Hello,

We build a small quad bike with a 110 to 125 cc engine, and we need a coil-over shock absorber for it: spring and damper in one closed unit. We expect to need 200,000 a year.

One end bolts to the swing arm and the other, higher up, to the frame. The unit leans up to 30° from vertical. Bolt centres are 250 mm apart at full extension, ± 2 mm. Both ends take an M10 bolt, tightened to 40 N m between two bracket ears 20.5 mm apart. The ears are rounded to a 15 mm radius about the bolt, and there is 18 mm of room behind each bolt centre. Please stay within 65 mm across and 1.1 kg, filled.

At rest with a normal rider, each unit carries 600 N. On its softest setting it should settle by 5 to 15 mm under that load. A heavier rider adds 200 N, and the owner must be able to bring the quad back to the same height with a simple hand tool, without taking the unit off. The setting must not creep while riding.

We want at least 35 mm of travel before the end cushioning starts. A hard landing pushes on the unit with 3,500 N, and no metal parts may strike each other inside. A wheel that drops off a ledge pulls it out with 2,000 N.

The quad should not bounce. At 0.3 m/s we want at least 500 N of damping as the unit extends, and no more than 300 N as it shortens.

These quads live outdoors in mud, spray and sun, and owners do no maintenance. The unit must not need topping up, and should last a million ordinary strokes.

Regards,
Vehicle purchasing

The designer's answer:

**Where the 250 mm goes**

Two loads govern. A landing pushes with 3,500 N, and a dropping wheel pulls with 2,000 N. Between them the spring has to carry 600 N after settling about 10 mm, and the owner has to be able to add 200 N.

I start with the spring, because it sets the width. Seven-millimetre wire at 55 mm outside has a mean diameter of 48 mm. With 6.75 active coils the rate is 81,500 × 7⁴ / (8 × 48³ × 6.75) = 32.8 N/mm. It is 140 mm long when free and 131.5 mm when fitted, so the preload is 8.5 × 32.8 = 280 N. Under 600 N the unit settles (600 − 280) / 32.8 = 9.8 mm.

In a landing on the stiffest setting the spring is 68 mm short and pushes with at most 2,230 N. That is about 970 MPa in the wire, curvature included, or 57 % of its strength of about 1,700 MPa; spring steel bears about 65 % if it is shot-peened and preset. Six-millimetre wire at the same mean diameter would see about 1,490 MPa, so I stay with seven.

For the damper I weigh a single tube with a gas chamber against two tubes, one inside the other. The single tube needs a floating piston, and its gas presses on the rod seal for life. Its outer wall is also the running bore, and on a quad a stone dent there stops the piston. With two tubes the running bore is shielded, and the jacket takes the 4.0 ml of oil that the 10 mm rod displaces over 51.5 mm. It has to stand rod end up, which the mounting allows. About 38 ml of oil fills the cylinder and half the jacket. A 30° lean shifts the surface by only 8 mm at the wall, so the base valve stays covered.

The outer tube is 32 × 1.5 mm mild steel, and the cylinder is 22 mm outside with a 20 mm bore. A drawn steel cap closes the foot. Its nose holds the cap's broad face 17.3 mm from the bolt centre, so the 15 mm bracket ears swing clear.

**Raising the spring by hand**

A threaded spring seat would adjust finely, but a thread of 1.5 mm pitch cuts 0.9 mm into a 1.5 mm wall, fills with mud and needs a lock ring. I use a stepped collar instead. It is drawn from 2 mm steel, and its lower edge has two like ramps of five hollows. They rest on two lugs welded to the tube, 180° apart. Each step lifts the spring by 2 mm, or 66 N, so the range is 8 mm and 262 N. The spring holds the hollows on the lugs, and the crests keep the setting.

A tooth ends each ramp and reaches 9.6 mm below the fifth hollow. A tooth of 4.6 mm would meet only the lug's rounded top. A collar forced further could then climb over and drop back to the first step, with over 500 N of spring behind it, and the spanner could injure the owner's hand. The longer tooth's upright side overlaps the lug's straight side by 4 mm, so the lug has no slope to climb.

Eight notches in the collar's 53 mm flange take a hook spanner. Four small tabs, lanced from the flange's bend, centre the spring. Their windows lie between the notches, so the flange stays one unbroken ring.

**Landing and top-out**

A rubber stop rides on the rod. After 41.5 mm of travel a 24 mm washer on the rod meets it and squeezes it against the body. I estimate 10 mm of squeeze in the landing, with the rubber taking about 1,550 N and the spring the rest. The rod's tip is then still 10 mm from the base valve's rivet. On the highest step the spring is 72 mm long against 61 mm solid. The stop is chloroprene, because it sits in sun and ozone with an oil film on the rod.

At full extension a nitrile buffer on the rod meets the guide. The pull then passes through guide and closing washer into the tube's rolled rim.

**Oil both ways**

Piston and base valve share one layout: four 3 mm ports each way on a 13 mm circle, ending in raised lands. A light check disc opens one way, and six 0.2 mm spring steel discs resist the other. When the unit extends, oil has to bend the piston's discs, and a stop washer backs them after 0.15 mm. When it shortens, the piston's check disc lifts, and only the oil displaced by the rod is forced through the base valve. A notch in one land of each valve passes oil at low speed, before the discs lift. I estimate 700 N in extension and 220 N in compression at 0.3 m/s.

I rate the cylinder for a damping force of 2,000 N, nearly three times the estimate, which means 2,000 / 236 mm² = 85 bar. The cylinder's thinnest wall, 0.9 mm at the end sockets, then sees 95 MPa. Its press fits add up to 0.04 / 20.2 × 210,000 = 416 MPa, and S235 yields at 235 MPa, so they need less interference or a stronger tube.

**Making 200,000**

Piston, guide and base valve are pressed and sintered, which forms ports and lands directly; grooves and press fits are turned afterwards. Cap and collar are blanked and drawn, which asks for even walls and generous bends. Lugs are stamped with weld projections. The top eye is die-cast aluminium, so it carries draft; eye, neck and spring seat come out as one piece, with a clear coat against spray. The rod is C45 steel, turned, induction hardened, ground, chromed and polished. The lower eye and the bush sleeves are turned from tube, and the rubbers are moulded. The spring is cold coiled, both long tubes are sawn and turned at their ends, and discs and washers are stamped. Seals, nuts, the plain washer and the light wave springs are bought.

**Closing it for good**

Lugs and cap are welded to the tube and the lower eye to the cap; the body is then leak tested and chromed. The base valve is riveted and pressed into the cylinder. The piston stack goes on the rod, secured by a nut with thread locker, and the buffer is slid on. On the bench the cylinder is filled, the piston led in and the guide pressed home, with a sleeve covering the rod's thread and shoulder. Cylinder and remaining oil go into the body, the closing washer follows, and the rim is rolled over it.

Then the bushes are pressed into their eyes, and collar, bump stop, washer and lock nut go on. The spring is held 20 mm short while the top eye is jammed on the nut with 15 N m.

**What holds and what doesn't yet**

- Bolt centres: met at nominal size, 250 mm, and about 251 mm on the highest step as the buffer gives. The tolerances have still to be summed against your ± 2 mm.
- Mounting: met. At a 30° lean the base valve stays covered. The sleeves are 20.5 mm wide with a 10.2 mm bore, and the eyes reach 15 mm behind the bolts. The 20 kN or so of bolt clamp puts about 405 MPa on a sleeve's end face, which cold-drawn C45 bears, as it yields at about 500 MPa.
- Width and mass: met, 55 mm plus paint, and about 0.96 kg with oil.
- Settling, adjustment and free travel: met, 9.8 mm, 262 N and 41.5 mm. That the setting doesn't creep in riding is to be tested.
- Landing: 10 mm of metal clearance inside by calculation; the rubber's squeeze is to be tested. So is the give of the bushes, since only 2.3 mm separates the lower bracket ears from the cap. It must be worked out first; if it is more, the cap's nose must grow.
- Pull of 2,000 N: to be tested. With the spring's push on the highest step, the buffer takes about 2,500 N, or 22 MPa on its end faces, high for nitrile, which relies on the cylinder confining it. The pull also brings the corner at the top eye's neck to about its fatigue limit. That stays open until you tell me how often such pulls come, or the corner gets a larger radius.
- Damping: to be tested on a dynamometer.
- A million strokes, outdoor life and no topping up: to be tested. The lock nut and plain washer are only blackened, which rusts in spray, and must be zinc plated first.

Some weak spots remain to be mended. The rim is rolled after plating, and its chrome may craze, so it needs a coat after rolling. The guide has no separate bush, and at full extension piston ring and guide bearing are only 13 mm apart, so side loads weigh most there; the bearing pressure has to be worked out before release. The cap's saddle has to be lined up by the welding jig.

design.py (build123d, millimetres) builds the pieces and their assembly, and ends with product, the parts list, where each made piece names the folder of its shop programs. Its other words: bodies: what moves as one, the first standing still; joins: how the copies of a body hold; joints: a tree, each at 0 in the pose drawn; after: joints that move first; holds_by: the pair that keeps a setting, or hand, or load; flexible: thin and springy; stops: copies that meet at the end of a range; followers: pushed along until they touch; springs: their two ends; order: each copy with the way it comes from, and how far; show: about six seconds of the product at work; stands: false if it is held, hung or bolted down; mounted: what a wall, door or bench holds; bends: pressed aside as the other moves; part_of: the larger machine; yearly: how many are made in a year; spec: the ratings, loads, sizes and flows of such a product; turn: leaves its place by turning; tolerances: datums, sizes and fits that matter, by piece.

FILE: design.py
"""Twin-tube coil-over shock absorber for a small quad bike, fully extended, on its softest preload step."""
import math

from build123d import *


# Names that end in _X are places along the damper, from the centre of the lower eye.
CENTRES = 250
EYE_D, EYE_BORE, EYE_W = 30, 24, 18
EYE_LEAD = 0.8  # the eyes' mouths open wider than the rubber
SLEEVE_D, SLEEVE_BORE, SLEEVE_W, SLEEVE_EDGE = 14, 10.2, 20.5, 0.3  # takes an M10 mounting bolt
RUBBER_D, RUBBER_W, RUBBER_EDGE_W, RUBBER_R = 25.3, 18, 14.5, 2  # as moulded; the eye squeezes its wall by 11 %, which spreads it to 20 wide
EDGE = 0.5  # usual chamfer

# Welded body
TUBE_D, TUBE_WALL, TUBE_X, TUBE_END_X = 32, 1.5, 21, 141
TUBE_BORE, TUBE_L = TUBE_D - 2 * TUBE_WALL, TUBE_END_X - TUBE_X
MOUTH_D, MOUTH_L, MOUTH_STEP = 29.4, 12, 0.4  # the top is bored to size for the guide and its O-ring
RIM_BORE, RIM_R, RIM_T = 24, 1.5, (TUBE_D - MOUTH_D) / 2  # the rim, rolled over the closing washer's round edge
SEAM_FROM, SEAM_W, RIPPLES, RIPPLE_R = 0.5, 4, 56, 2  # track of the seam welding roller
RIPPLE_DEPTH, RIPPLE_H = 0.08, 0.16  # each of its pulses sinks a dent and raises a ridge
CAP_X, CAP_T, CAP_H, CAP_R = EYE_D / 2, 2.5, 12, 4.5
NOSE_D, NOSE_H, SADDLE = 12, 2.3, 1.5  # the eye is welded into a saddle in this nose; the bead round it is left undrawn
LUG_L, LUG_W, LUG_T, LUG_TOP_X = 17.5, 8, 1.5, 74.5
DIMPLE_D, DIMPLE_DEPTH, DIMPLE_PITCH = 2.5, 0.5, 10  # left by the pips that raise each lug's two weld projections
NUGGET_D, NUGGET_H = 6, 0.15  # the projections as welded down

# Preload collar
COLLAR_X, COLLAR_H, COLLAR_T, COLLAR_BORE = 57, 28, 2, 32.6  # so low that the tooth after each ramp stops the lug by its straight side
FLANGE_D, FLANGE_R = 53, 2.5
NOTCHES, NOTCH_W, NOTCH_DEPTH, NOTCH_R = 8, 6, 3, 2  # for a 52-55 mm hook spanner
TAB_W, TAB_H, TAB_SLANT = 4, 2.5, 40  # four tabs are lanced from the flange's bend, and centre that end turn
WINDOW_W, WINDOW_D = TAB_W + 0.1, 45.5  # what the tabs leave open; the flange runs on round it
TAB_ANGLES = [1.5 * 360 / NOTCHES + turn for turn in (0, 90)]  # midway between notches
BEND_Z = COLLAR_H - COLLAR_T - FLANGE_R
TAB_ROOT = BEND_Z + FLANGE_R * math.sin(math.radians(TAB_SLANT))
STEPS, STEP_ANGLE, STEP_RISE, HOLLOW_R, HOLLOW_W = 5, 30, 2, 4.2, 11.4
LUG_PLAY = 0.1  # room for the lug's trimmed edge and the plating

# Main spring and top eye
SPRING_D, SPRING_WIRE, SPRING_COILS = 55, 7, 6.75  # the end turns have the same diameter as the others
SPRING_FREE = 140  # 33 N/mm; preload 280 to 510 N
SPRING_X, SEAT_X = COLLAR_X + COLLAR_H, 216.5
SPRING_L, SPIGOT_D = SEAT_X - SPRING_X, 40.2
SEAT_D, SEAT_T, SEAT_DRAFT, SPIGOT_H = FLANGE_D, 4, 2, 2
NECK_W, NECK_T, DRAFT = 17, 16.5, 1.5
TOP_THREAD, TOP_PITCH, TOP_ENGAGED, TOP_TAPPED = 8, 1, 14, 16.5  # well under the rod's size, so that guide and seal pass it
TAP_DRILL, TAP_DRILLED = TOP_THREAD - TOP_PITCH, 19.5
LOCK_NUT_AF, LOCK_NUT_H = 13, 6.8  # leaves room for a 6 mm spanner between washer and top eye
WASHER_D, WASHER_BORE, WASHER_T = 24, 8.4, 2  # clamped on the rod's upper shoulder; it strikes the bump stop
LOCK_NUT_X = SEAT_X - SPIGOT_H - LOCK_NUT_H
WASHER_X = LOCK_NUT_X - WASHER_T
BUMP_X, BUMP_L, BUMP_D, BUMP_BORE = 144, 24.5, 28, 9.4  # its bore grips the rod
BUMP_NOSE_D, BUMP_NOSE_L, BUMP_WAIST_D = 23, 4, 21
BUMP_SEAT_X = TUBE_END_X - RIM_T
FREE_STROKE, BUMP_SEATED = WASHER_X - BUMP_SEAT_X - BUMP_L, BUMP_SEAT_X - BUMP_X
# In a hard landing the spring takes 1950 N and the rubber 1550 N. The rod clears the base valve until the rubber is 20 mm shorter.
LANDING, BUMP_SQUEEZE = 3500, 10
STROKE = FREE_STROKE + BUMP_SQUEEZE

# Closure of the body
CLOSER_D, CLOSER_BORE, CLOSER_T = 29.2, 13, 2
CLOSER_X = BUMP_SEAT_X - CLOSER_T
SEAL_D, SEAL_W, SEAL_SEAT, LEAD_IN = 22, 7, 7.3, 0.3
GUIDE_D, GUIDE_H, GUIDE_HEAD, GUIDE_WAIST_D, GUIDE_BORE = 29.25, 18, 7, 26, 10
SOCKET_D, SOCKET_L, SOCKET_LEAD = 20.2, 5.3, 0.5  # both ends of the cylinder are bored to this
PRESS_D, GUIDE_SPIGOT = SOCKET_D + 0.04, 5  # guide and base valve are turned to this, and pressed in up to their shoulders
GUIDE_X = CLOSER_X - GUIDE_H
O_RING_BORE, O_RING_CORD, GROOVE_D, GROOVE_W = 26.5, 1.5, 27, 2.15  # squeezed by 20 %
SUMP_D, SUMP_H, DRAIN_D, DRAIN_Z = 15, 3, 1.5, 9

# Valves, alike on piston and base: about 700 N in rebound and 220 N in compression at 0.3 m/s
PORTS, PORT_D, PORT_CIRCLE = 4, 3, 13  # so many ports each way
LAND_W, LAND_H, LAND_DRAFT = 0.6, 0.8, 10  # the discs lie on raised lands round the ports
PISTON_BLEED, BASE_BLEED, BLEED_DEPTH = 2, 0.8, 0.3  # notches that pass the oil at low speed, before the discs lift
STEM_D, STEM_HOLE = 6, 6.1
DISC_D, DISC_T, DISCS = 17.5, 0.2, 6
SHIM_D, SHIM_T = 8, 0.15  # the rebound discs bend over this shim until, at about 1000 MPa, a stop washer backs them
CHECK_BORE, CHECK_T = 9.2, 0.4
SPACER_D, SPACER_T = 9, 1
WAVE_D, WAVE_BORE, WAVE_T, WAVE_H = 12, 9.4, 0.08, SPACER_T - CHECK_T
CHECK_LIFT = WAVE_H - WAVE_T
STACK = DISCS * DISC_T

# Base valve and cylinder
BORE, CYLINDER_D, CYLINDER_EDGE = 20, 22, 0.2
VALVE_X, VALVE_T, VALVE_SPIGOT = CAP_X + NOSE_H + CAP_T, 5.6, 2.5
FOOT_H, FOOT_BORE, FOOT_GAP, FOOT_EDGE = 2.2, 18, 6, 0.7
VALVE_TOP_X = VALVE_X + FOOT_H + VALVE_T
RIVET_HEAD_D, RIVET_HEAD_H, RIVET_TAIL_D, RIVET_TAIL_H = 14, 1.5, 8.5, 1.5
RIVET_GRIP = VALVE_T + STACK + 2 * SPACER_T
CYLINDER_X = VALVE_TOP_X - LAND_H - VALVE_SPIGOT
CYLINDER_L = GUIDE_X + GUIDE_SPIGOT - CYLINDER_X

# Piston and top-out buffer
TOPOUT_D, TOPOUT_BORE, TOPOUT_L = 17, 9.7, 9  # its bore grips the rod
TOPOUT_SQUEEZE = 1  # under the lowest preload; 2 under the highest, and 3.5 when a dropping wheel pulls with 2 kN
STOP_D, STOP_T = 18, 1.5
PISTON_D, PISTON_H = 19.7, 8.6
BAND_D, BAND_BORE, BAND_W, BAND_GAP, BAND_SCARF = 20, 18, 3, 0.4, 45  # a slanting slit lets the ring open, and grow when hot
BAND_GROOVE, BAND_ROOT = 3.15, 17.9  # oil gets behind the ring and presses it on the cylinder
SHOULDER_X = GUIDE_X - TOPOUT_L + TOPOUT_SQUEEZE
PISTON_X = SHOULDER_X - STOP_T - SPACER_T - PISTON_H
BACKING_X = PISTON_X - STACK - SHIM_T - STOP_T
STEM_L, STEM_THREAD, STEM_PITCH, NUT_AF, NUT_H = 20, 7, 1, 10, 5.2  # the thread ends within the lower stop washer, short of the discs

# Rod: 10 f7 once it carries 0.02 of hard chrome
ROD_D, ROD_X = 9.94, SHOULDER_X - STEM_L
ROD_L, TOP_L = SEAT_X - SPIGOT_H + TOP_ENGAGED - ROD_X, WASHER_T + LOCK_NUT_H + TOP_ENGAGED
ROD_THREAD, ROD_TIP, ROD_LEAD, ROD_LEAD_L = TOP_L - 1.5 * TOP_PITCH, 0.8, 0.15, 1  # a slight cone takes the seal's lips off their fitting sleeve, and leaves the washer a wide shoulder

UP = (Align.CENTER, Align.CENTER, Align.MIN)


def ring(outside, bore, height):
    with BuildPart() as part:
        with BuildSketch():
            Circle(outside / 2)
            Circle(bore / 2, mode=Mode.SUBTRACT)
        extrude(amount=height)
    return part.part


def bushing(outside, bore, height, edge):
    with BuildPart() as part:
        add(ring(outside, bore, height))
        chamfer(part.edges().filter_by(GeomType.CIRCLE), edge)
    return part.part


def corners(sketch, *points):
    return [sketch.vertices().sort_by_distance((*point, 0))[0] for point in points]


def smooth_tube():
    """The outer tube without the ripples of its seam weld."""
    r, bore, mouth, under, step = TUBE_D / 2, TUBE_BORE / 2, MOUTH_D / 2, TUBE_L - RIM_T, TUBE_L - MOUTH_L
    with BuildPart() as tube:
        with BuildSketch(Plane.XZ) as wall:
            Polygon((bore, 0), (r, 0), (r, TUBE_L), (RIM_BORE / 2, TUBE_L), (RIM_BORE / 2, under), (mouth, under), (mouth, step),
                    (bore, step - MOUTH_STEP), align=None)
            fillet(corners(wall, (r, TUBE_L)), RIM_R + RIM_T)
            fillet(corners(wall, (mouth, under)), RIM_R)
            chamfer(corners(wall, (bore, 0)), EDGE)  # leads the base cap in
        revolve(axis=Axis.Z)
    return tube.part


def make_outer_tube():
    with BuildPart() as tube:
        add(smooth_tube())
        with Locations((0, 0, SEAM_FROM)):
            add(ring(TUBE_D + 2 * RIPPLE_H, TUBE_D, SEAM_W))
        with BuildSketch(Plane.XY.offset(SEAM_FROM)):
            with PolarLocations(TUBE_D / 2 + RIPPLE_R - RIPPLE_DEPTH, RIPPLES):
                Circle(RIPPLE_R)
        extrude(amount=SEAM_W, mode=Mode.SUBTRACT)
    return tube.part


def cap_form(inset, height):
    """The solid within the base cap's outer face (inset 0) or inner face (inset CAP_T)."""
    r, nose = TUBE_BORE / 2 - inset, NOSE_D / 2 - inset * math.tan(math.radians(22.5))
    with BuildPart() as form:
        with BuildSketch(Plane.XZ) as half:
            root, corner = (nose + NOSE_H, NOSE_H + inset), (r, NOSE_H + inset)
            Polygon((0, inset - SADDLE), (nose - SADDLE, inset - SADDLE), root, corner, (r, height), (0, height), align=None)
            fillet(corners(half, corner), CAP_R - inset)
            fillet(corners(half, root), CAP_T + inset)
        revolve(axis=Axis.Z)
        with Locations((0, 0, -CAP_X)):
            Cylinder(EYE_D / 2 + inset, EYE_W, rotation=(90, 0, 0), mode=Mode.SUBTRACT)
    return form.part


def make_base_cap():
    with BuildPart() as cap:
        add(cap_form(0, CAP_H))
        add(cap_form(CAP_T, CAP_H), mode=Mode.SUBTRACT)
    return cap.part


def make_lower_eye():
    return bushing(EYE_D, EYE_BORE, EYE_W, EYE_LEAD)


def round_tube(gap):
    """A cylinder that stands gap off the tube, as a lug sees it: the axis runs along y, half a diameter below."""
    return Pos(0, 0, -TUBE_D / 2) * Cylinder(TUBE_D / 2 + gap, 2 * LUG_L, rotation=(90, 0, 0), mode=Mode.PRIVATE)


def lug_plate():
    with BuildPart() as lug:
        with BuildSketch():
            SlotOverall(LUG_L, LUG_W, rotation=90)
        extrude(amount=2 * LUG_T, both=True)
        add(round_tube(NUGGET_H + LUG_T) - round_tube(NUGGET_H), mode=Mode.INTERSECT)
    return lug.part


def make_cam_lug():
    with BuildPart() as lug:
        with GridLocations(0, DIMPLE_PITCH, 1, 2):
            Cylinder(NUGGET_D / 2, LUG_T)
        add(lug_plate())
        add(round_tube(0), mode=Mode.SUBTRACT)
        with Locations((0, 0, NUGGET_H + LUG_T - DIMPLE_DEPTH)), GridLocations(0, DIMPLE_PITCH, 1, 2):
            Cone(DIMPLE_D / 2 - DIMPLE_DEPTH, DIMPLE_D / 2, DIMPLE_DEPTH, align=UP, mode=Mode.SUBTRACT)
    return lug.part


def hollow(step):
    """Outline (across, height) of one hollow of the cam: flanks at 45 degrees, which meet in a round of HOLLOW_R."""
    apex, w = LUG_TOP_X + LUG_PLAY - COLLAR_X - step * STEP_RISE + HOLLOW_R * (math.sqrt(2) - 1), HOLLOW_W / 2
    return [(0, apex), (-w, apex - w), (-w, -1), (w, -1), (w, apex - w)]


def tab_form(wall, top):
    """The solid within the inner face (wall 0) or outer face (wall COLLAR_T) of the collar's tabs, which follow the flange's bend out to the spring's bore."""
    r, out, slant = COLLAR_BORE / 2 + wall, SPIGOT_D / 2 - COLLAR_T + wall, math.radians(TAB_SLANT)
    foot = BEND_Z + (FLANGE_R + COLLAR_T - wall) * math.tan(slant / 2)
    knee = foot + (out - r) / math.tan(slant)
    with BuildPart() as form:
        with BuildSketch(Plane.XZ) as half:
            Polygon((0, 0), (r, 0), (r, foot), (out, knee), (out, top), (0, top), align=None)
            fillet(corners(half, (r, foot)), FLANGE_R + COLLAR_T - wall)
            fillet(corners(half, (out, knee)), FLANGE_R + wall)
        revolve(axis=Axis.Z)
    return form.part


def tab_lanes():
    """A round-ended cross through the collar's windows, from the tabs' roots upward."""
    with BuildPart() as lanes:
        with BuildSketch(Plane.XY.offset(TAB_ROOT)):
            for angle in TAB_ANGLES:
                SlotOverall(WINDOW_D, WINDOW_W, rotation=angle)
        extrude(amount=COLLAR_H)
    return lanes.part


def collar_tabs():
    tip, top = COLLAR_H + TAB_H - TAB_W / 2, COLLAR_H + 2 * TAB_H
    with BuildPart() as tabs:
        with BuildSketch(*[Plane.YZ.rotated((0, 0, angle)) for angle in TAB_ANGLES]):
            with Locations((0, tip)):
                Circle(TAB_W / 2)
                Rectangle(TAB_W, tip - TAB_ROOT, align=(Align.CENTER, Align.MAX))
        extrude(amount=FLANGE_D / 2, both=True)
        add(tab_form(COLLAR_T, top) - tab_form(0, top), mode=Mode.INTERSECT)
    return tabs.part


def make_preload_collar():
    bore, r, under = COLLAR_BORE / 2, COLLAR_BORE / 2 + COLLAR_T, COLLAR_H - COLLAR_T
    with BuildPart() as collar:
        with BuildSketch(Plane.XZ) as wall:
            Polygon((bore, 0), (r, 0), (r, under), (FLANGE_D / 2, under), (FLANGE_D / 2, COLLAR_H), (bore, COLLAR_H), align=None)
            fillet(corners(wall, (r, under)), FLANGE_R)
            fillet(corners(wall, (bore, COLLAR_H)), FLANGE_R + COLLAR_T)
        revolve(axis=Axis.Z)
        with BuildSketch():
            with PolarLocations(FLANGE_D / 2, NOTCHES):
                RectangleRounded(2 * NOTCH_DEPTH, NOTCH_W, NOTCH_R)
        extrude(amount=COLLAR_H, mode=Mode.SUBTRACT)
        add(tab_lanes(), mode=Mode.SUBTRACT)
        add(collar_tabs())
        for step in range(STEPS):
            with BuildSketch(*[Plane.YZ.rotated((0, 0, ramp + step * STEP_ANGLE)) for ramp in (0, 180)]) as notch:
                Polygon(*hollow(step), align=None)
                fillet(corners(notch, hollow(step)[0]), HOLLOW_R)
            extrude(amount=FLANGE_D / 2, mode=Mode.SUBTRACT)
    return collar.part


def make_main_spring():
    return ring(SPRING_D, SPRING_D - 2 * SPRING_WIRE, SPRING_L)


def top_eye_body():
    """The top eye without its holes, about the eye's centre; the die parts on z = 0."""
    seat = SEAT_X - CENTRES
    back = seat + SEAT_T
    with BuildPart() as eye:
        with BuildSketch() as half:
            Polygon((seat - SPIGOT_H, 0), (back, 0), (back, SEAT_D / 2), (seat, SEAT_D / 2), (seat, SPIGOT_D / 2),
                    (seat - SPIGOT_H, SPIGOT_D / 2 - EDGE), align=None)
            fillet(corners(half, (seat, SPIGOT_D / 2)), EDGE)
        revolve(axis=Axis.X)
        for side in (1, -1):
            split(bisect_by=Plane((back, 0, 0), z_dir=(1, 0, side * math.tan(math.radians(SEAT_DRAFT)))), keep=Keep.BOTTOM)
        with BuildSketch():
            with Locations((seat / 2, 0)):
                Rectangle(-seat - SEAT_T, NECK_W)
        extrude(amount=NECK_T / 2, both=True, taper=DRAFT)
        fillet(eye.edges(Select.NEW), 1)
        with BuildSketch():
            Circle(EYE_D / 2)
        extrude(amount=EYE_W / 2, both=True, taper=DRAFT)
        fillet(eye.edges(Select.NEW), EDGE)
    return eye.part


def make_top_eye():
    with BuildPart() as eye:
        add(top_eye_body())
        Hole(EYE_BORE / 2)
        chamfer(eye.edges(Select.LAST).filter_by(GeomType.CIRCLE), EYE_LEAD)
        with BuildSketch(Plane.XY.shift_origin((SEAT_X - SPIGOT_H - CENTRES, 0, 0))):  # tapped M8 x 1
            tip = TAP_DRILL / 2 / math.tan(math.radians(59))
            Polygon((0, 0), (TAP_DRILLED + tip, 0), (TAP_DRILLED, TAP_DRILL / 2), (TOP_TAPPED, TAP_DRILL / 2),
                    (TOP_TAPPED, TOP_THREAD / 2), (0, TOP_THREAD / 2), align=None)
        revolve(axis=Axis.X, mode=Mode.SUBTRACT)
    return eye.part


def make_bush_sleeve():
    return bushing(SLEEVE_D, SLEEVE_BORE, SLEEVE_W, SLEEVE_EDGE)


def make_bush_rubber():
    inner, outer, side = SLEEVE_D / 2, RUBBER_D / 2, RUBBER_EDGE_W / 2
    with BuildPart() as rubber:
        with BuildSketch(Plane.XZ) as half:
            with BuildLine():
                Polyline((inner, 0), (inner, RUBBER_W / 2 - EDGE))
                ThreePointArc((inner, RUBBER_W / 2 - EDGE), (inner + 2, RUBBER_W / 2), (outer, side))
                Line((outer, side), (outer, 0))
                mirror(about=Plane.XZ)
            make_face()
            fillet(corners(half, (outer, side), (outer, -side)), RUBBER_R)
        revolve(axis=Axis.Z)
    return rubber.part


def make_piston_rod():
    stem, r, top, shoulder = STEM_D / 2, ROD_D / 2, TOP_THREAD / 2, ROD_L - TOP_L  # M6 at the piston, M8 x 1 at the top
    with BuildPart() as rod:
        with BuildSketch(Plane.XZ) as half:
            Polygon((0, 0), (stem, 0), (stem, STEM_L), (r, STEM_L), (r, shoulder - ROD_LEAD_L), (r - ROD_LEAD, shoulder), (top, shoulder),
                    (top, ROD_L), (0, ROD_L), align=None)
            chamfer(corners(half, (stem, 0), (top, ROD_L)), ROD_TIP)
        revolve(axis=Axis.Z)
    return rod.part


def make_bump_stop():
    bore, nose, waist, r = BUMP_BORE / 2, BUMP_NOSE_D / 2, BUMP_WAIST_D / 2, BUMP_D / 2
    with BuildPart() as stop:
        with BuildSketch(Plane.XZ) as half:
            Polygon((bore, 0), (nose, 0), (nose, BUMP_NOSE_L), (waist, BUMP_NOSE_L), (waist, 2 * BUMP_NOSE_L), (r, 2.5 * BUMP_NOSE_L),
                    (r, BUMP_L), (bore, BUMP_L), align=None)
            fillet(corners(half, (nose, 0), (r, 2.5 * BUMP_NOSE_L)), 1.5)
            chamfer(corners(half, (r, BUMP_L), (bore, 0)), 1)
            fillet(corners(half, (nose, BUMP_NOSE_L)), 0.8)
        revolve(axis=Axis.Z)
    return stop.part


def make_inner_cylinder():
    with BuildPart() as cylinder:
        with BuildSketch(Plane.XZ) as wall:
            r, bore, socket, middle = CYLINDER_D / 2, BORE / 2, SOCKET_D / 2, CYLINDER_L / 2
            Polygon((socket, 0), (r, 0), (r, middle), (bore, middle), (bore, SOCKET_L + SOCKET_LEAD), (socket, SOCKET_L), align=None)
            chamfer(corners(wall, (socket, 0), (r, 0)), CYLINDER_EDGE)
        revolve(axis=Axis.Z)
        mirror(about=Plane.XY.offset(middle))
    return cylinder.part


def guide_body(spigot):
    """The rod guide without its bores and groove."""
    with BuildPart() as guide:
        Cylinder(spigot / 2, GUIDE_SPIGOT, align=UP)
        with Locations((0, 0, GUIDE_SPIGOT)):
            Cylinder(GUIDE_WAIST_D / 2, GUIDE_H - GUIDE_SPIGOT, align=UP)
        with Locations((0, 0, GUIDE_H - GUIDE_HEAD)):
            Cylinder(GUIDE_D / 2, GUIDE_HEAD, align=UP)
    return guide.part


def make_rod_guide():
    with BuildPart() as guide:
        add(guide_body(PRESS_D))
        chamfer(guide.edges().sort_by(Axis.Z)[0], LEAD_IN)
        with Locations((0, 0, GUIDE_H)):
            CounterSinkHole(SEAL_D / 2, SEAL_D / 2 + LEAD_IN, SEAL_SEAT, counter_sink_angle=90)
            Hole(SUMP_D / 2, SEAL_SEAT + SUMP_H)
            Hole(GUIDE_BORE / 2)
        with Locations((0, 0, GUIDE_H - (GUIDE_HEAD + GROOVE_W) / 2)):
            add(ring(TUBE_D, GROOVE_D, GROOVE_W), mode=Mode.SUBTRACT)
        with BuildSketch(Plane.XZ):  # drains the seal to the jacket
            with Locations((0, DRAIN_Z)):
                Circle(DRAIN_D / 2)
        extrude(amount=GUIDE_D / 2, mode=Mode.SUBTRACT)
    return guide.part


def make_closing_washer():
    with BuildPart() as washer:
        add(ring(CLOSER_D, CLOSER_BORE, CLOSER_T))
        fillet(washer.faces().sort_by(Axis.Z)[-1].outer_wire().edges(), RIM_R)
    return washer.part


def ported(blank, bottom, top, bleed):
    """Ports at 0, 90, ... degrees end in lands under the check disc and flow up; those between end in lands on the valve discs and flow down."""
    with BuildPart() as valve:
        add(blank)
        for face, way, start in ((top, 1, 0), (bottom, -1, 180 / PORTS)):
            with BuildSketch(Plane.XY.offset(face)):
                Circle(SPACER_D / 2)
                for turn in (start, start + 90):
                    SlotCenterToCenter(PORT_CIRCLE, PORT_D + 2 * LAND_W, rotation=turn)
            extrude(amount=LAND_H, dir=(0, 0, -way), taper=-LAND_DRAFT)
        Hole(STEM_HOLE / 2)
        with PolarLocations(PORT_CIRCLE / 2, 2 * PORTS):
            Hole(PORT_D / 2)
        with BuildSketch(Plane.YZ.rotated((0, 0, 180 / PORTS)).offset(PORT_CIRCLE / 2)):  # a notch in one land is the low-speed bleed
            with Locations((0, bottom)):
                Trapezoid(bleed, BLEED_DEPTH, 90 - LAND_DRAFT, align=(Align.CENTER, Align.MIN))
        extrude(amount=(DISC_D - PORT_CIRCLE) / 2, mode=Mode.SUBTRACT)
    return valve.part


def piston_compact():
    with BuildPart() as piston:
        with Locations((0, 0, PISTON_H / 2)):
            Cylinder(PISTON_D / 2, PISTON_H - 2 * LAND_H)
    return ported(piston.part, 0, PISTON_H, PISTON_BLEED)

def make_piston():
    with BuildPart() as piston:
        add(piston_compact())
        with Locations((0, 0, (PISTON_H - BAND_GROOVE) / 2)):
            add(ring(BORE, BAND_ROOT, BAND_GROOVE), mode=Mode.SUBTRACT)
    return piston.part

def valve_compact():
    with BuildPart() as body:
        Cylinder(CYLINDER_D / 2, FOOT_H + VALVE_T - LAND_H, align=UP)
        chamfer(body.edges().sort_by(Axis.Z)[0], FOOT_EDGE)
        with BuildSketch():  # leaves four feet, between which the oil reaches the jacket
            Circle(FOOT_BORE / 2)
            with PolarLocations(FOOT_BORE / 2, PORTS):
                Rectangle(FOOT_BORE / 2, FOOT_GAP)
        extrude(amount=FOOT_H + LAND_H, mode=Mode.SUBTRACT)
    return ported(body.part, FOOT_H, FOOT_H + VALVE_T, BASE_BLEED)


def make_base_valve():
    r, top = PRESS_D / 2, FOOT_H + VALVE_T - LAND_H
    with BuildPart() as body:
        add(valve_compact())
        with BuildSketch(Plane.XZ):  # the spigot
            Polygon((r, top - VALVE_SPIGOT), (BORE, top - VALVE_SPIGOT), (BORE, top), (r - LEAD_IN, top), (r, top - LEAD_IN), align=None)
        revolve(axis=Axis.Z, mode=Mode.SUBTRACT)
    return body.part


def make_valve_rivet():
    with BuildPart() as rivet:
        Cylinder(RIVET_HEAD_D / 2, RIVET_HEAD_H, align=UP)
        with Locations((0, 0, -RIVET_GRIP - RIVET_TAIL_H)):
            Cylinder(STEM_D / 2, RIVET_GRIP + RIVET_TAIL_H, align=UP)
            Cylinder(RIVET_TAIL_D / 2, RIVET_TAIL_H, align=UP)
        ends = rivet.edges().filter_by(GeomType.CIRCLE).sort_by(Axis.Z)
        fillet([ends[0], ends[-1]], EDGE)
    return rivet.part


def make_piston_ring():
    with BuildPart() as band:
        add(ring(BAND_D, BAND_BORE, BAND_W))
        with Locations((BAND_D / 2, 0, BAND_W / 2)):
            Box(BAND_D / 2, BAND_GAP, 2 * BAND_W, rotation=(-BAND_SCARF, 0, 0), mode=Mode.SUBTRACT)
    return band.part


def make_valve_disc():
    return ring(DISC_D, STEM_HOLE, DISC_T)


def make_clamp_shim():
    return ring(SHIM_D, STEM_HOLE, SHIM_T)


def make_check_disc():
    return ring(DISC_D, CHECK_BORE, CHECK_T)


def make_spacer():
    return ring(SPACER_D, STEM_HOLE, SPACER_T)


def make_stop_washer():
    return ring(STOP_D, STEM_HOLE, STOP_T)


def make_top_out_buffer():
    return bushing(TOPOUT_D, TOPOUT_BORE, TOPOUT_L, EDGE)


def make_check_spring():
    wave = (WAVE_H - WAVE_T) / 2
    turns = [math.radians(10 * i) for i in range(36)]
    rims = [Edge.make_spline([(d / 2 * math.cos(a), d / 2 * math.sin(a), wave + wave * math.cos(3 * a)) for a in turns], periodic=True)
            for d in (WAVE_BORE, WAVE_D)]
    with BuildPart() as washer:
        extrude(Face.make_surface_from_curves(*rims), amount=WAVE_T, dir=(0, 0, 1))
    return washer.part


def make_rod_seal():
    """Air side on z = 0, with the dust lip; the oil lip is at z = 5."""
    lip, r = ROD_D / 2 - 0.25, SEAL_D / 2
    with BuildPart() as seal:
        with BuildSketch(Plane.XZ):
            Polygon((lip, 0.3), (6.5, 0), (r, 0), (r, SEAL_W), (9.4, SEAL_W), (9.4, 2), (7.2, 2), (7.2, 6.6), (6.4, 6.6),
                    (lip, 5), (6.2, 1.8), (lip, 0.8), align=None)
        revolve(axis=Axis.Z)
    return seal.part


def make_o_ring():
    with BuildPart() as o_ring:
        Torus((O_RING_BORE + O_RING_CORD) / 2, O_RING_CORD / 2)
    return o_ring.part


def make_nut(thread, flats, height):
    with BuildPart() as nut:
        with BuildSketch():
            RegularPolygon(flats / 2, 6, major_radius=False)
        extrude(amount=height)
        Hole(thread / 2)
    return nut.part


AXIS_Z = SPRING_D / 2
ALONG = [1, 0, 0]
LIGHT_BUMP = 25


def point(x):
    return [x, 0, AXIS_Z]


def at(x):
    """Puts a piece's z axis on the damper's axis, pointing to the top eye."""
    return Pos(*point(x)) * Plane.YZ.location


if __name__ == "__main__":
    lug, rubber, sleeve, stop = make_cam_lug(), make_bush_rubber(), make_bush_sleeve(), make_stop_washer()
    disc, check, wave, spacer = make_valve_disc(), make_check_disc(), make_check_spring(), make_spacer()
    faces = [(VALVE_TOP_X - VALVE_T, VALVE_TOP_X), (PISTON_X, PISTON_X + PISTON_H)]
    assembly = Compound(children=[
        at(TUBE_X) * make_outer_tube(),  # Outer tube-1
        at(CAP_X) * make_base_cap(),  # Base cap-1
        Pos(0, 0, AXIS_Z - EYE_W / 2) * make_lower_eye(),  # Lower eye-1
        *[at(LUG_TOP_X - LUG_L / 2) * Rot(0, 0, a) * Plane.YZ.offset(TUBE_D / 2).location * lug for a in (0, 180)],  # Cam lug
        at(COLLAR_X) * make_preload_collar(),  # Preload collar-1
        at(SPRING_X) * Rot(0, 0, 90) * make_main_spring(),  # Main spring-1
        Pos(*point(CENTRES)) * make_top_eye(),  # Top eye-1
        *[Pos(*point(x)) * rubber for x in (0, CENTRES)],  # Bush rubber
        *[Pos(x, 0, AXIS_Z - SLEEVE_W / 2) * sleeve for x in (0, CENTRES)],  # Bush sleeve
        at(ROD_X) * make_piston_rod(),  # Piston rod-1
        at(BUMP_X) * make_bump_stop(),  # Bump stop-1
        at(LOCK_NUT_X) * make_nut(TOP_THREAD, LOCK_NUT_AF, LOCK_NUT_H),  # Lock nut-1
        at(WASHER_X) * ring(WASHER_D, WASHER_BORE, WASHER_T),  # Plain washer-1
        at(CYLINDER_X) * make_inner_cylinder(),  # Inner cylinder-1
        at(GUIDE_X) * make_rod_guide(),  # Rod guide-1
        at(CLOSER_X - GUIDE_HEAD / 2) * make_o_ring(),  # O-ring-1
        at(CLOSER_X) * Rot(180, 0, 0) * make_rod_seal(),  # Rod seal-1
        at(CLOSER_X) * make_closing_washer(),  # Closing washer-1
        at(VALVE_X) * make_base_valve(),  # Base valve-1
        at(VALVE_TOP_X + SPACER_T) * make_valve_rivet(),  # Valve rivet-1
        at(PISTON_X) * make_piston(),  # Piston-1
        at(PISTON_X + (PISTON_H - BAND_W) / 2) * make_piston_ring(),  # Piston ring-1
        *[at(under - (k + 1) * DISC_T) * disc for under, _ in faces for k in range(DISCS)],  # Valve disc
        *[at(over) * check for _, over in faces],  # Check disc
        *[at(over + CHECK_T) * wave for _, over in faces],  # Check spring
        *[at(x) * spacer for x in (VALVE_TOP_X, VALVE_TOP_X - VALVE_T - STACK - SPACER_T, PISTON_X + PISTON_H)],  # Spacer
        at(BACKING_X + STOP_T) * make_clamp_shim(),  # Clamp shim-1
        *[at(x) * stop for x in (SHOULDER_X - STOP_T, BACKING_X)],  # Stop washer
        at(SHOULDER_X) * make_top_out_buffer(),  # Top-out buffer-1
        at(BACKING_X - NUT_H) * make_nut(STEM_D, NUT_AF, NUT_H),  # Piston nut-1
    ])


def made(folder, material, finish, **more):
    return {"folder": folder, "material": material, "finish": finish, **more}


def put(*copies, way=1, travel=40):
    """A step of assembly along the axis: from the top eye's side (way 1) or from the lower eye's (way -1)."""
    return {"put": list(copies), "from": [way, 0, 0], "travel": travel}


def bush(n):  # the rubber is moulded round its sleeve, not pushed on
    return {"group": f"bush {n}", "steps": [{"put": [f"Bush sleeve-{n}"]}, {"put": [f"Bush rubber-{n}"], "from": [0, 0, 1], "travel": 25}]}


BASE_DISCS, PISTON_DISCS = ([f"Valve disc-{first + k}" for k in range(DISCS)] for first in (1, DISCS + 1))
PISTON_STACK = [*PISTON_DISCS, "Clamp shim-1", "Stop washer-2", "Piston nut-1"]

product = {
    "name": "Coil-over shock absorber",
    "yearly": 200000,
    "pieces": {
        "Outer tube": made("outer_tube", "mild steel S235", "chrome", set=True),
        "Base cap": made("base_cap", "structural steel S355", "chrome"),
        "Lower eye": made("lower_eye", "mild steel S235", "chrome"),
        "Cam lug": made("cam_lug", "structural steel S355", "chrome", set=True),  # its projections melt down in welding
        "Preload collar": made("preload_collar", "structural steel S355", "chrome"),
        "Main spring": made("main_spring", "spring steel", "#f0bb18 paint"),  # 54SiCr6 wire, ends ground, shot-peened, preset and powder-coated
        "Top eye": made("top_eye", "aluminium A380", "aluminium", threads=[  # bright under a clear powder coat
            {"male": False, "d": TOP_THREAD, "pitch": TOP_PITCH, "from": [SEAT_X - SPIGOT_H - CENTRES, 0, 0], "to": [SEAT_X - SPIGOT_H - CENTRES + TOP_TAPPED, 0, 0]}]),
        "Bush rubber": made("bush_rubber", "rubber NR", "black rubber"),
        "Bush sleeve": made("bush_sleeve", "steel C45", "brass"),  # cold-drawn tube; its finish is yellow passivated zinc
        "Piston rod": made("piston_rod", "steel C45", "chrome", threads=[
            {"male": True, "d": STEM_D, "pitch": STEM_PITCH, "from": [0, 0, 0], "to": [0, 0, STEM_THREAD]},
            {"male": True, "d": TOP_THREAD, "pitch": TOP_PITCH, "from": [0, 0, ROD_L], "to": [0, 0, ROD_L - ROD_THREAD]}]),
        "Bump stop": made("bump_stop", "rubber CR", "black rubber"),  # 70 Shore A; bears ozone, sun and the oil film on the rod
        "Inner cylinder": made("inner_cylinder", "mild steel S235", "steel"),
        "Rod guide": made("rod_guide", "sintered steel", "blackened steel"),
        "Closing washer": made("closing_washer", "structural steel S355", "zinc steel"),
        "Base valve": made("base_valve", "sintered steel", "steel"),
        "Valve rivet": made("valve_rivet", "cold-heading steel C10C", "steel", set=True),
        "Piston": made("piston", "sintered steel", "steel"),
        "Piston ring": made("piston_ring", "PTFE", "dark grey plastic", flexible=True),  # a carbon-filled grade
        "Valve disc": made("valve_disc", "spring steel", "steel", flexible=True),  # valve strip of 1900 MPa
        "Clamp shim": made("clamp_shim", "spring steel", "steel"),
        "Check disc": made("check_disc", "spring steel", "steel"),
        "Spacer": made("spacer", "steel DC01", "steel"),
        "Stop washer": made("stop_washer", "spring steel", "steel"),
        "Top-out buffer": made("top_out_buffer", "rubber NBR", "black rubber"),  # 90 Shore A
        "Check spring": {"bought": "wave spring washer 9.4 x 12 x 0.08, 0.7 N", "material": "spring steel", "finish": "steel", "grams": 0.03, "flexible": True},
        "Rod seal": {"bought": "damper rod seal 10 x 22 x 7, NBR, steel case, garter spring and dust lip", "material": "rubber NBR", "finish": "black rubber", "grams": 4.6},
        "O-ring": {"bought": "ORING 26.5x1.5", "material": "rubber NBR"},
        "Lock nut": {"bought": "ISO4032 M8x1", "finish": "blackened steel"},
        "Plain washer": {"bought": "large washer ISO7093 M8, 24 x 2, 300 HV", "material": "steel C45", "finish": "blackened steel", "grams": 6.2},
        "Piston nut": {"bought": "ISO4032 M6"},
    },
    "bodies": {
        "body": ["Outer tube-1"],
        "rod": ["Piston rod-1", "Top eye-1", "Bush rubber-2", "Bush sleeve-2", "Lock nut-1", "Plain washer-1", "Top-out buffer-1", "Stop washer-1", "Check spring-2",
                "Spacer-3", "Piston-1", "Piston ring-1", *PISTON_STACK],
        "collar": ["Preload collar-1"],
        "bump stop": ["Bump stop-1"],
        "intake disc": ["Check disc-1"],
        "bypass disc": ["Check disc-2"],
    },
    "joins": [
        ["Base cap-1", "Outer tube-1", "weld"],  # roller seam weld
        ["Lower eye-1", "Base cap-1", "weld"],  # a MAG bead all round the saddle
        *[[f"Cam lug-{n}", "Outer tube-1", "weld"] for n in (1, 2)],  # two projection welds each
        *[[f"Bush rubber-{n}", f"Bush sleeve-{n}", "overmould"] for n in (1, 2)],  # vulcanised on
        ["Bush rubber-1", "Lower eye-1", "press"],
        ["Bush rubber-2", "Top eye-1", "press"],
        ["Valve rivet-1", "Spacer-2", "stake"],
        ["Base valve-1", "Inner cylinder-1", "press"],
        ["Rod guide-1", "Inner cylinder-1", "press"],
        ["Piston nut-1", "Piston rod-1", "glue"],  # thread locker; tightened to 4 N m
        ["Rod seal-1", "Rod guide-1", "press"],
        ["Outer tube-1", "Closing washer-1", "stake"],  # the rim is rolled over it
    ],
    "joints": [  # the valve discs bend and the bushes twist, and neither has a joint
        {"name": "stroke", "type": "slide", "on": "body", "moves": "rod", "at": point(GUIDE_X), "axis": [-1, 0, 0], "range": [0, STROKE], "after": {"buffer": BUMP_SEATED}},
        # The teeth between the ramps stop the lugs a few degrees past the first and fifth hollows; the range ends at the hollows
        {"name": "preload", "type": "turn-slide", "on": "body", "moves": "collar", "at": point(COLLAR_X), "axis": ALONG,
         "range": {"turn": [-(STEPS - 1) * STEP_ANGLE, 0], "slide": [-LUG_PLAY, STEPS * STEP_RISE]}, "holds_by": ["Preload collar-1", "Cam lug-1"]},
        # The bump stop grips the rod and slides on it; its place is counted from the body
        {"name": "buffer", "type": "slide", "on": "body", "moves": "bump stop", "at": point(BUMP_X), "axis": ALONG,
         "range": [BUMP_SEATED, BUMP_SEATED + FREE_STROKE], "holds_by": ["Bump stop-1", "Piston rod-1"]},
        {"name": "intake", "type": "slide", "on": "body", "moves": "intake disc", "at": point(VALVE_TOP_X), "axis": ALONG, "range": [0, CHECK_LIFT], "holds_by": "load"},
        {"name": "bypass", "type": "slide", "on": "rod", "moves": "bypass disc", "at": point(PISTON_X + PISTON_H), "axis": ALONG, "range": [0, CHECK_LIFT], "holds_by": "load"},
    ],
    "followers": [{"joint": "preload.slide", "between": ["Preload collar-1", "Cam lug-1"], "toward": -1}],
    "stops": [
        {"joint": "stroke", "at": 0, "between": ["Top-out buffer-1", "Rod guide-1"]},
        # From here on the bump stop is squeezed, and stiffens without a fixed end; the range ends at a hard landing
        {"joint": "stroke", "at": FREE_STROKE, "between": ["Plain washer-1", "Bump stop-1"]},
    ],
    "bends": [*[[f"Check spring-{n}", f"Check disc-{n}"] for n in (1, 2)], ["Bump stop-1", "Plain washer-1"]],
    "springs": [{"copy": "Main spring-1", "from": ["collar", point(SPRING_X)], "to": ["rod", point(SEAT_X)]}],
    "order": [
        {"put": ["Outer tube-1"]}, {"put": ["Cam lug-1"], "from": [0, 1, 0], "travel": 20}, {"put": ["Cam lug-2"], "from": [0, -1, 0], "travel": 20},
        put("Base cap-1", way=-1), put("Lower eye-1", way=-1),  # the ram stops on the tube's foot, and so sets the cap's depth
        {"group": "piston", "steps": [{"put": ["Piston-1"]}, put("Piston ring-1")]},  # the ring springs back into its groove
        {"group": "rod", "steps": [  # a split collet holds the rod while its nuts are tightened
            {"put": ["Piston rod-1"]},
            *[put(copy, way=-1) for copy in ("Stop washer-1", "Spacer-3", "Check spring-2", "Check disc-2", "@piston", *PISTON_STACK)],
            put("Top-out buffer-1", travel=130)]},
        {"group": "guide", "steps": [{"put": ["Rod guide-1"]}, put("O-ring-1"), put("Rod seal-1")]},
        {"group": "cylinder", "steps": [
            {"put": ["Base valve-1"]}, put("Spacer-1"), put("Check disc-1"), put("Check spring-1"),
            *[put(copy, way=-1) for copy in (*BASE_DISCS, "Spacer-2")], put("Valve rivet-1"), put("Inner cylinder-1"),
            put("@rod"), put("@guide", travel=120)]},  # a funnel leads the piston in, and a sleeve covers thread and shoulder while the seal passes
        put("@cylinder", travel=130), put("Closing washer-1", travel=100),  # 38 ml of damper oil, in cylinder and body, are no piece
        bush(1), {"put": ["@bush 1"], "from": [0, 0, 1], "travel": 25},  # the bushes go in wet, until the ram's step meets the eye
        bush(2), {"group": "top eye", "steps": [{"put": ["Top eye-1"]}, {"put": ["@bush 2"], "from": [0, 0, 1], "travel": 25}]},
        put("Preload collar-1", travel=180), put("Bump stop-1", travel=100), put("Plain washer-1"), put("Lock nut-1"),
        # A press holds the spring 20 mm short, so that the lock nut, tight on the rod's shoulder, stands free above it.
        # A spanner holds the nut while the top eye is jammed on it, dry, with 15 N m; then the spring is let go.
        put("Main spring-1", travel=160), put("@top eye"),
    ],
    "show": [
        {"move": {"preload.turn": -(STEPS - 1) * STEP_ANGLE}, "seconds": 2},
        {"move": {"stroke": -BUMP_SEATED, "buffer": BUMP_SEATED}, "seconds": 0.2}, {"move": {"stroke": LIGHT_BUMP}, "seconds": 0.5},
        {"move": {"stroke": 0, "buffer": BUMP_SEATED + LIGHT_BUMP}, "seconds": 0.9},
        {"move": {"stroke": LIGHT_BUMP, "buffer": BUMP_SEATED}, "seconds": 0.5}, {"move": {"stroke": STROKE}, "seconds": 0.5},
        {"move": {"stroke": FREE_STROKE}, "seconds": 0.2}, {"move": {"stroke": 0, "buffer": BUMP_SEATED + FREE_STROKE}, "seconds": 1.2},
    ],
    "tolerances": {"Piston rod": {"features": [{"at": [ROD_D / 2, 0, ROD_L / 2], "size": "h6", "ra": 0.2}]}},  # polished after plating, for the seal
    "stands": False,
    "mounted": ["Bush sleeve-1"],  # on the swing arm; the other sleeve is bolted to the frame and moves against it
    "part_of": "quad bike",
    "spec": {
        "size": [280, 55, 55], "grams": 930,
        "loads": [{"joint": "stroke", "newtons": LANDING}, {"in": "Outer tube-1", "bar": 10}, {"in": "Inner cylinder-1", "bar": 85}],
        "flows": [  # jacket to cylinder, and past the piston; neither bleed ever shuts; the ways back bend the valve discs and aren't listed
            {"of": "oil", "bar": 1, "in": [40, 0, AXIS_Z + 13], "out": point(50), "open": {"intake": CHECK_LIFT}, "shut": {"intake": 0}},
            {"of": "oil", "bar": 10, "in": point(50), "out": [SHOULDER_X + 4, 0, AXIS_Z + 9.5], "open": {"bypass": CHECK_LIFT}},
        ],
    },
}
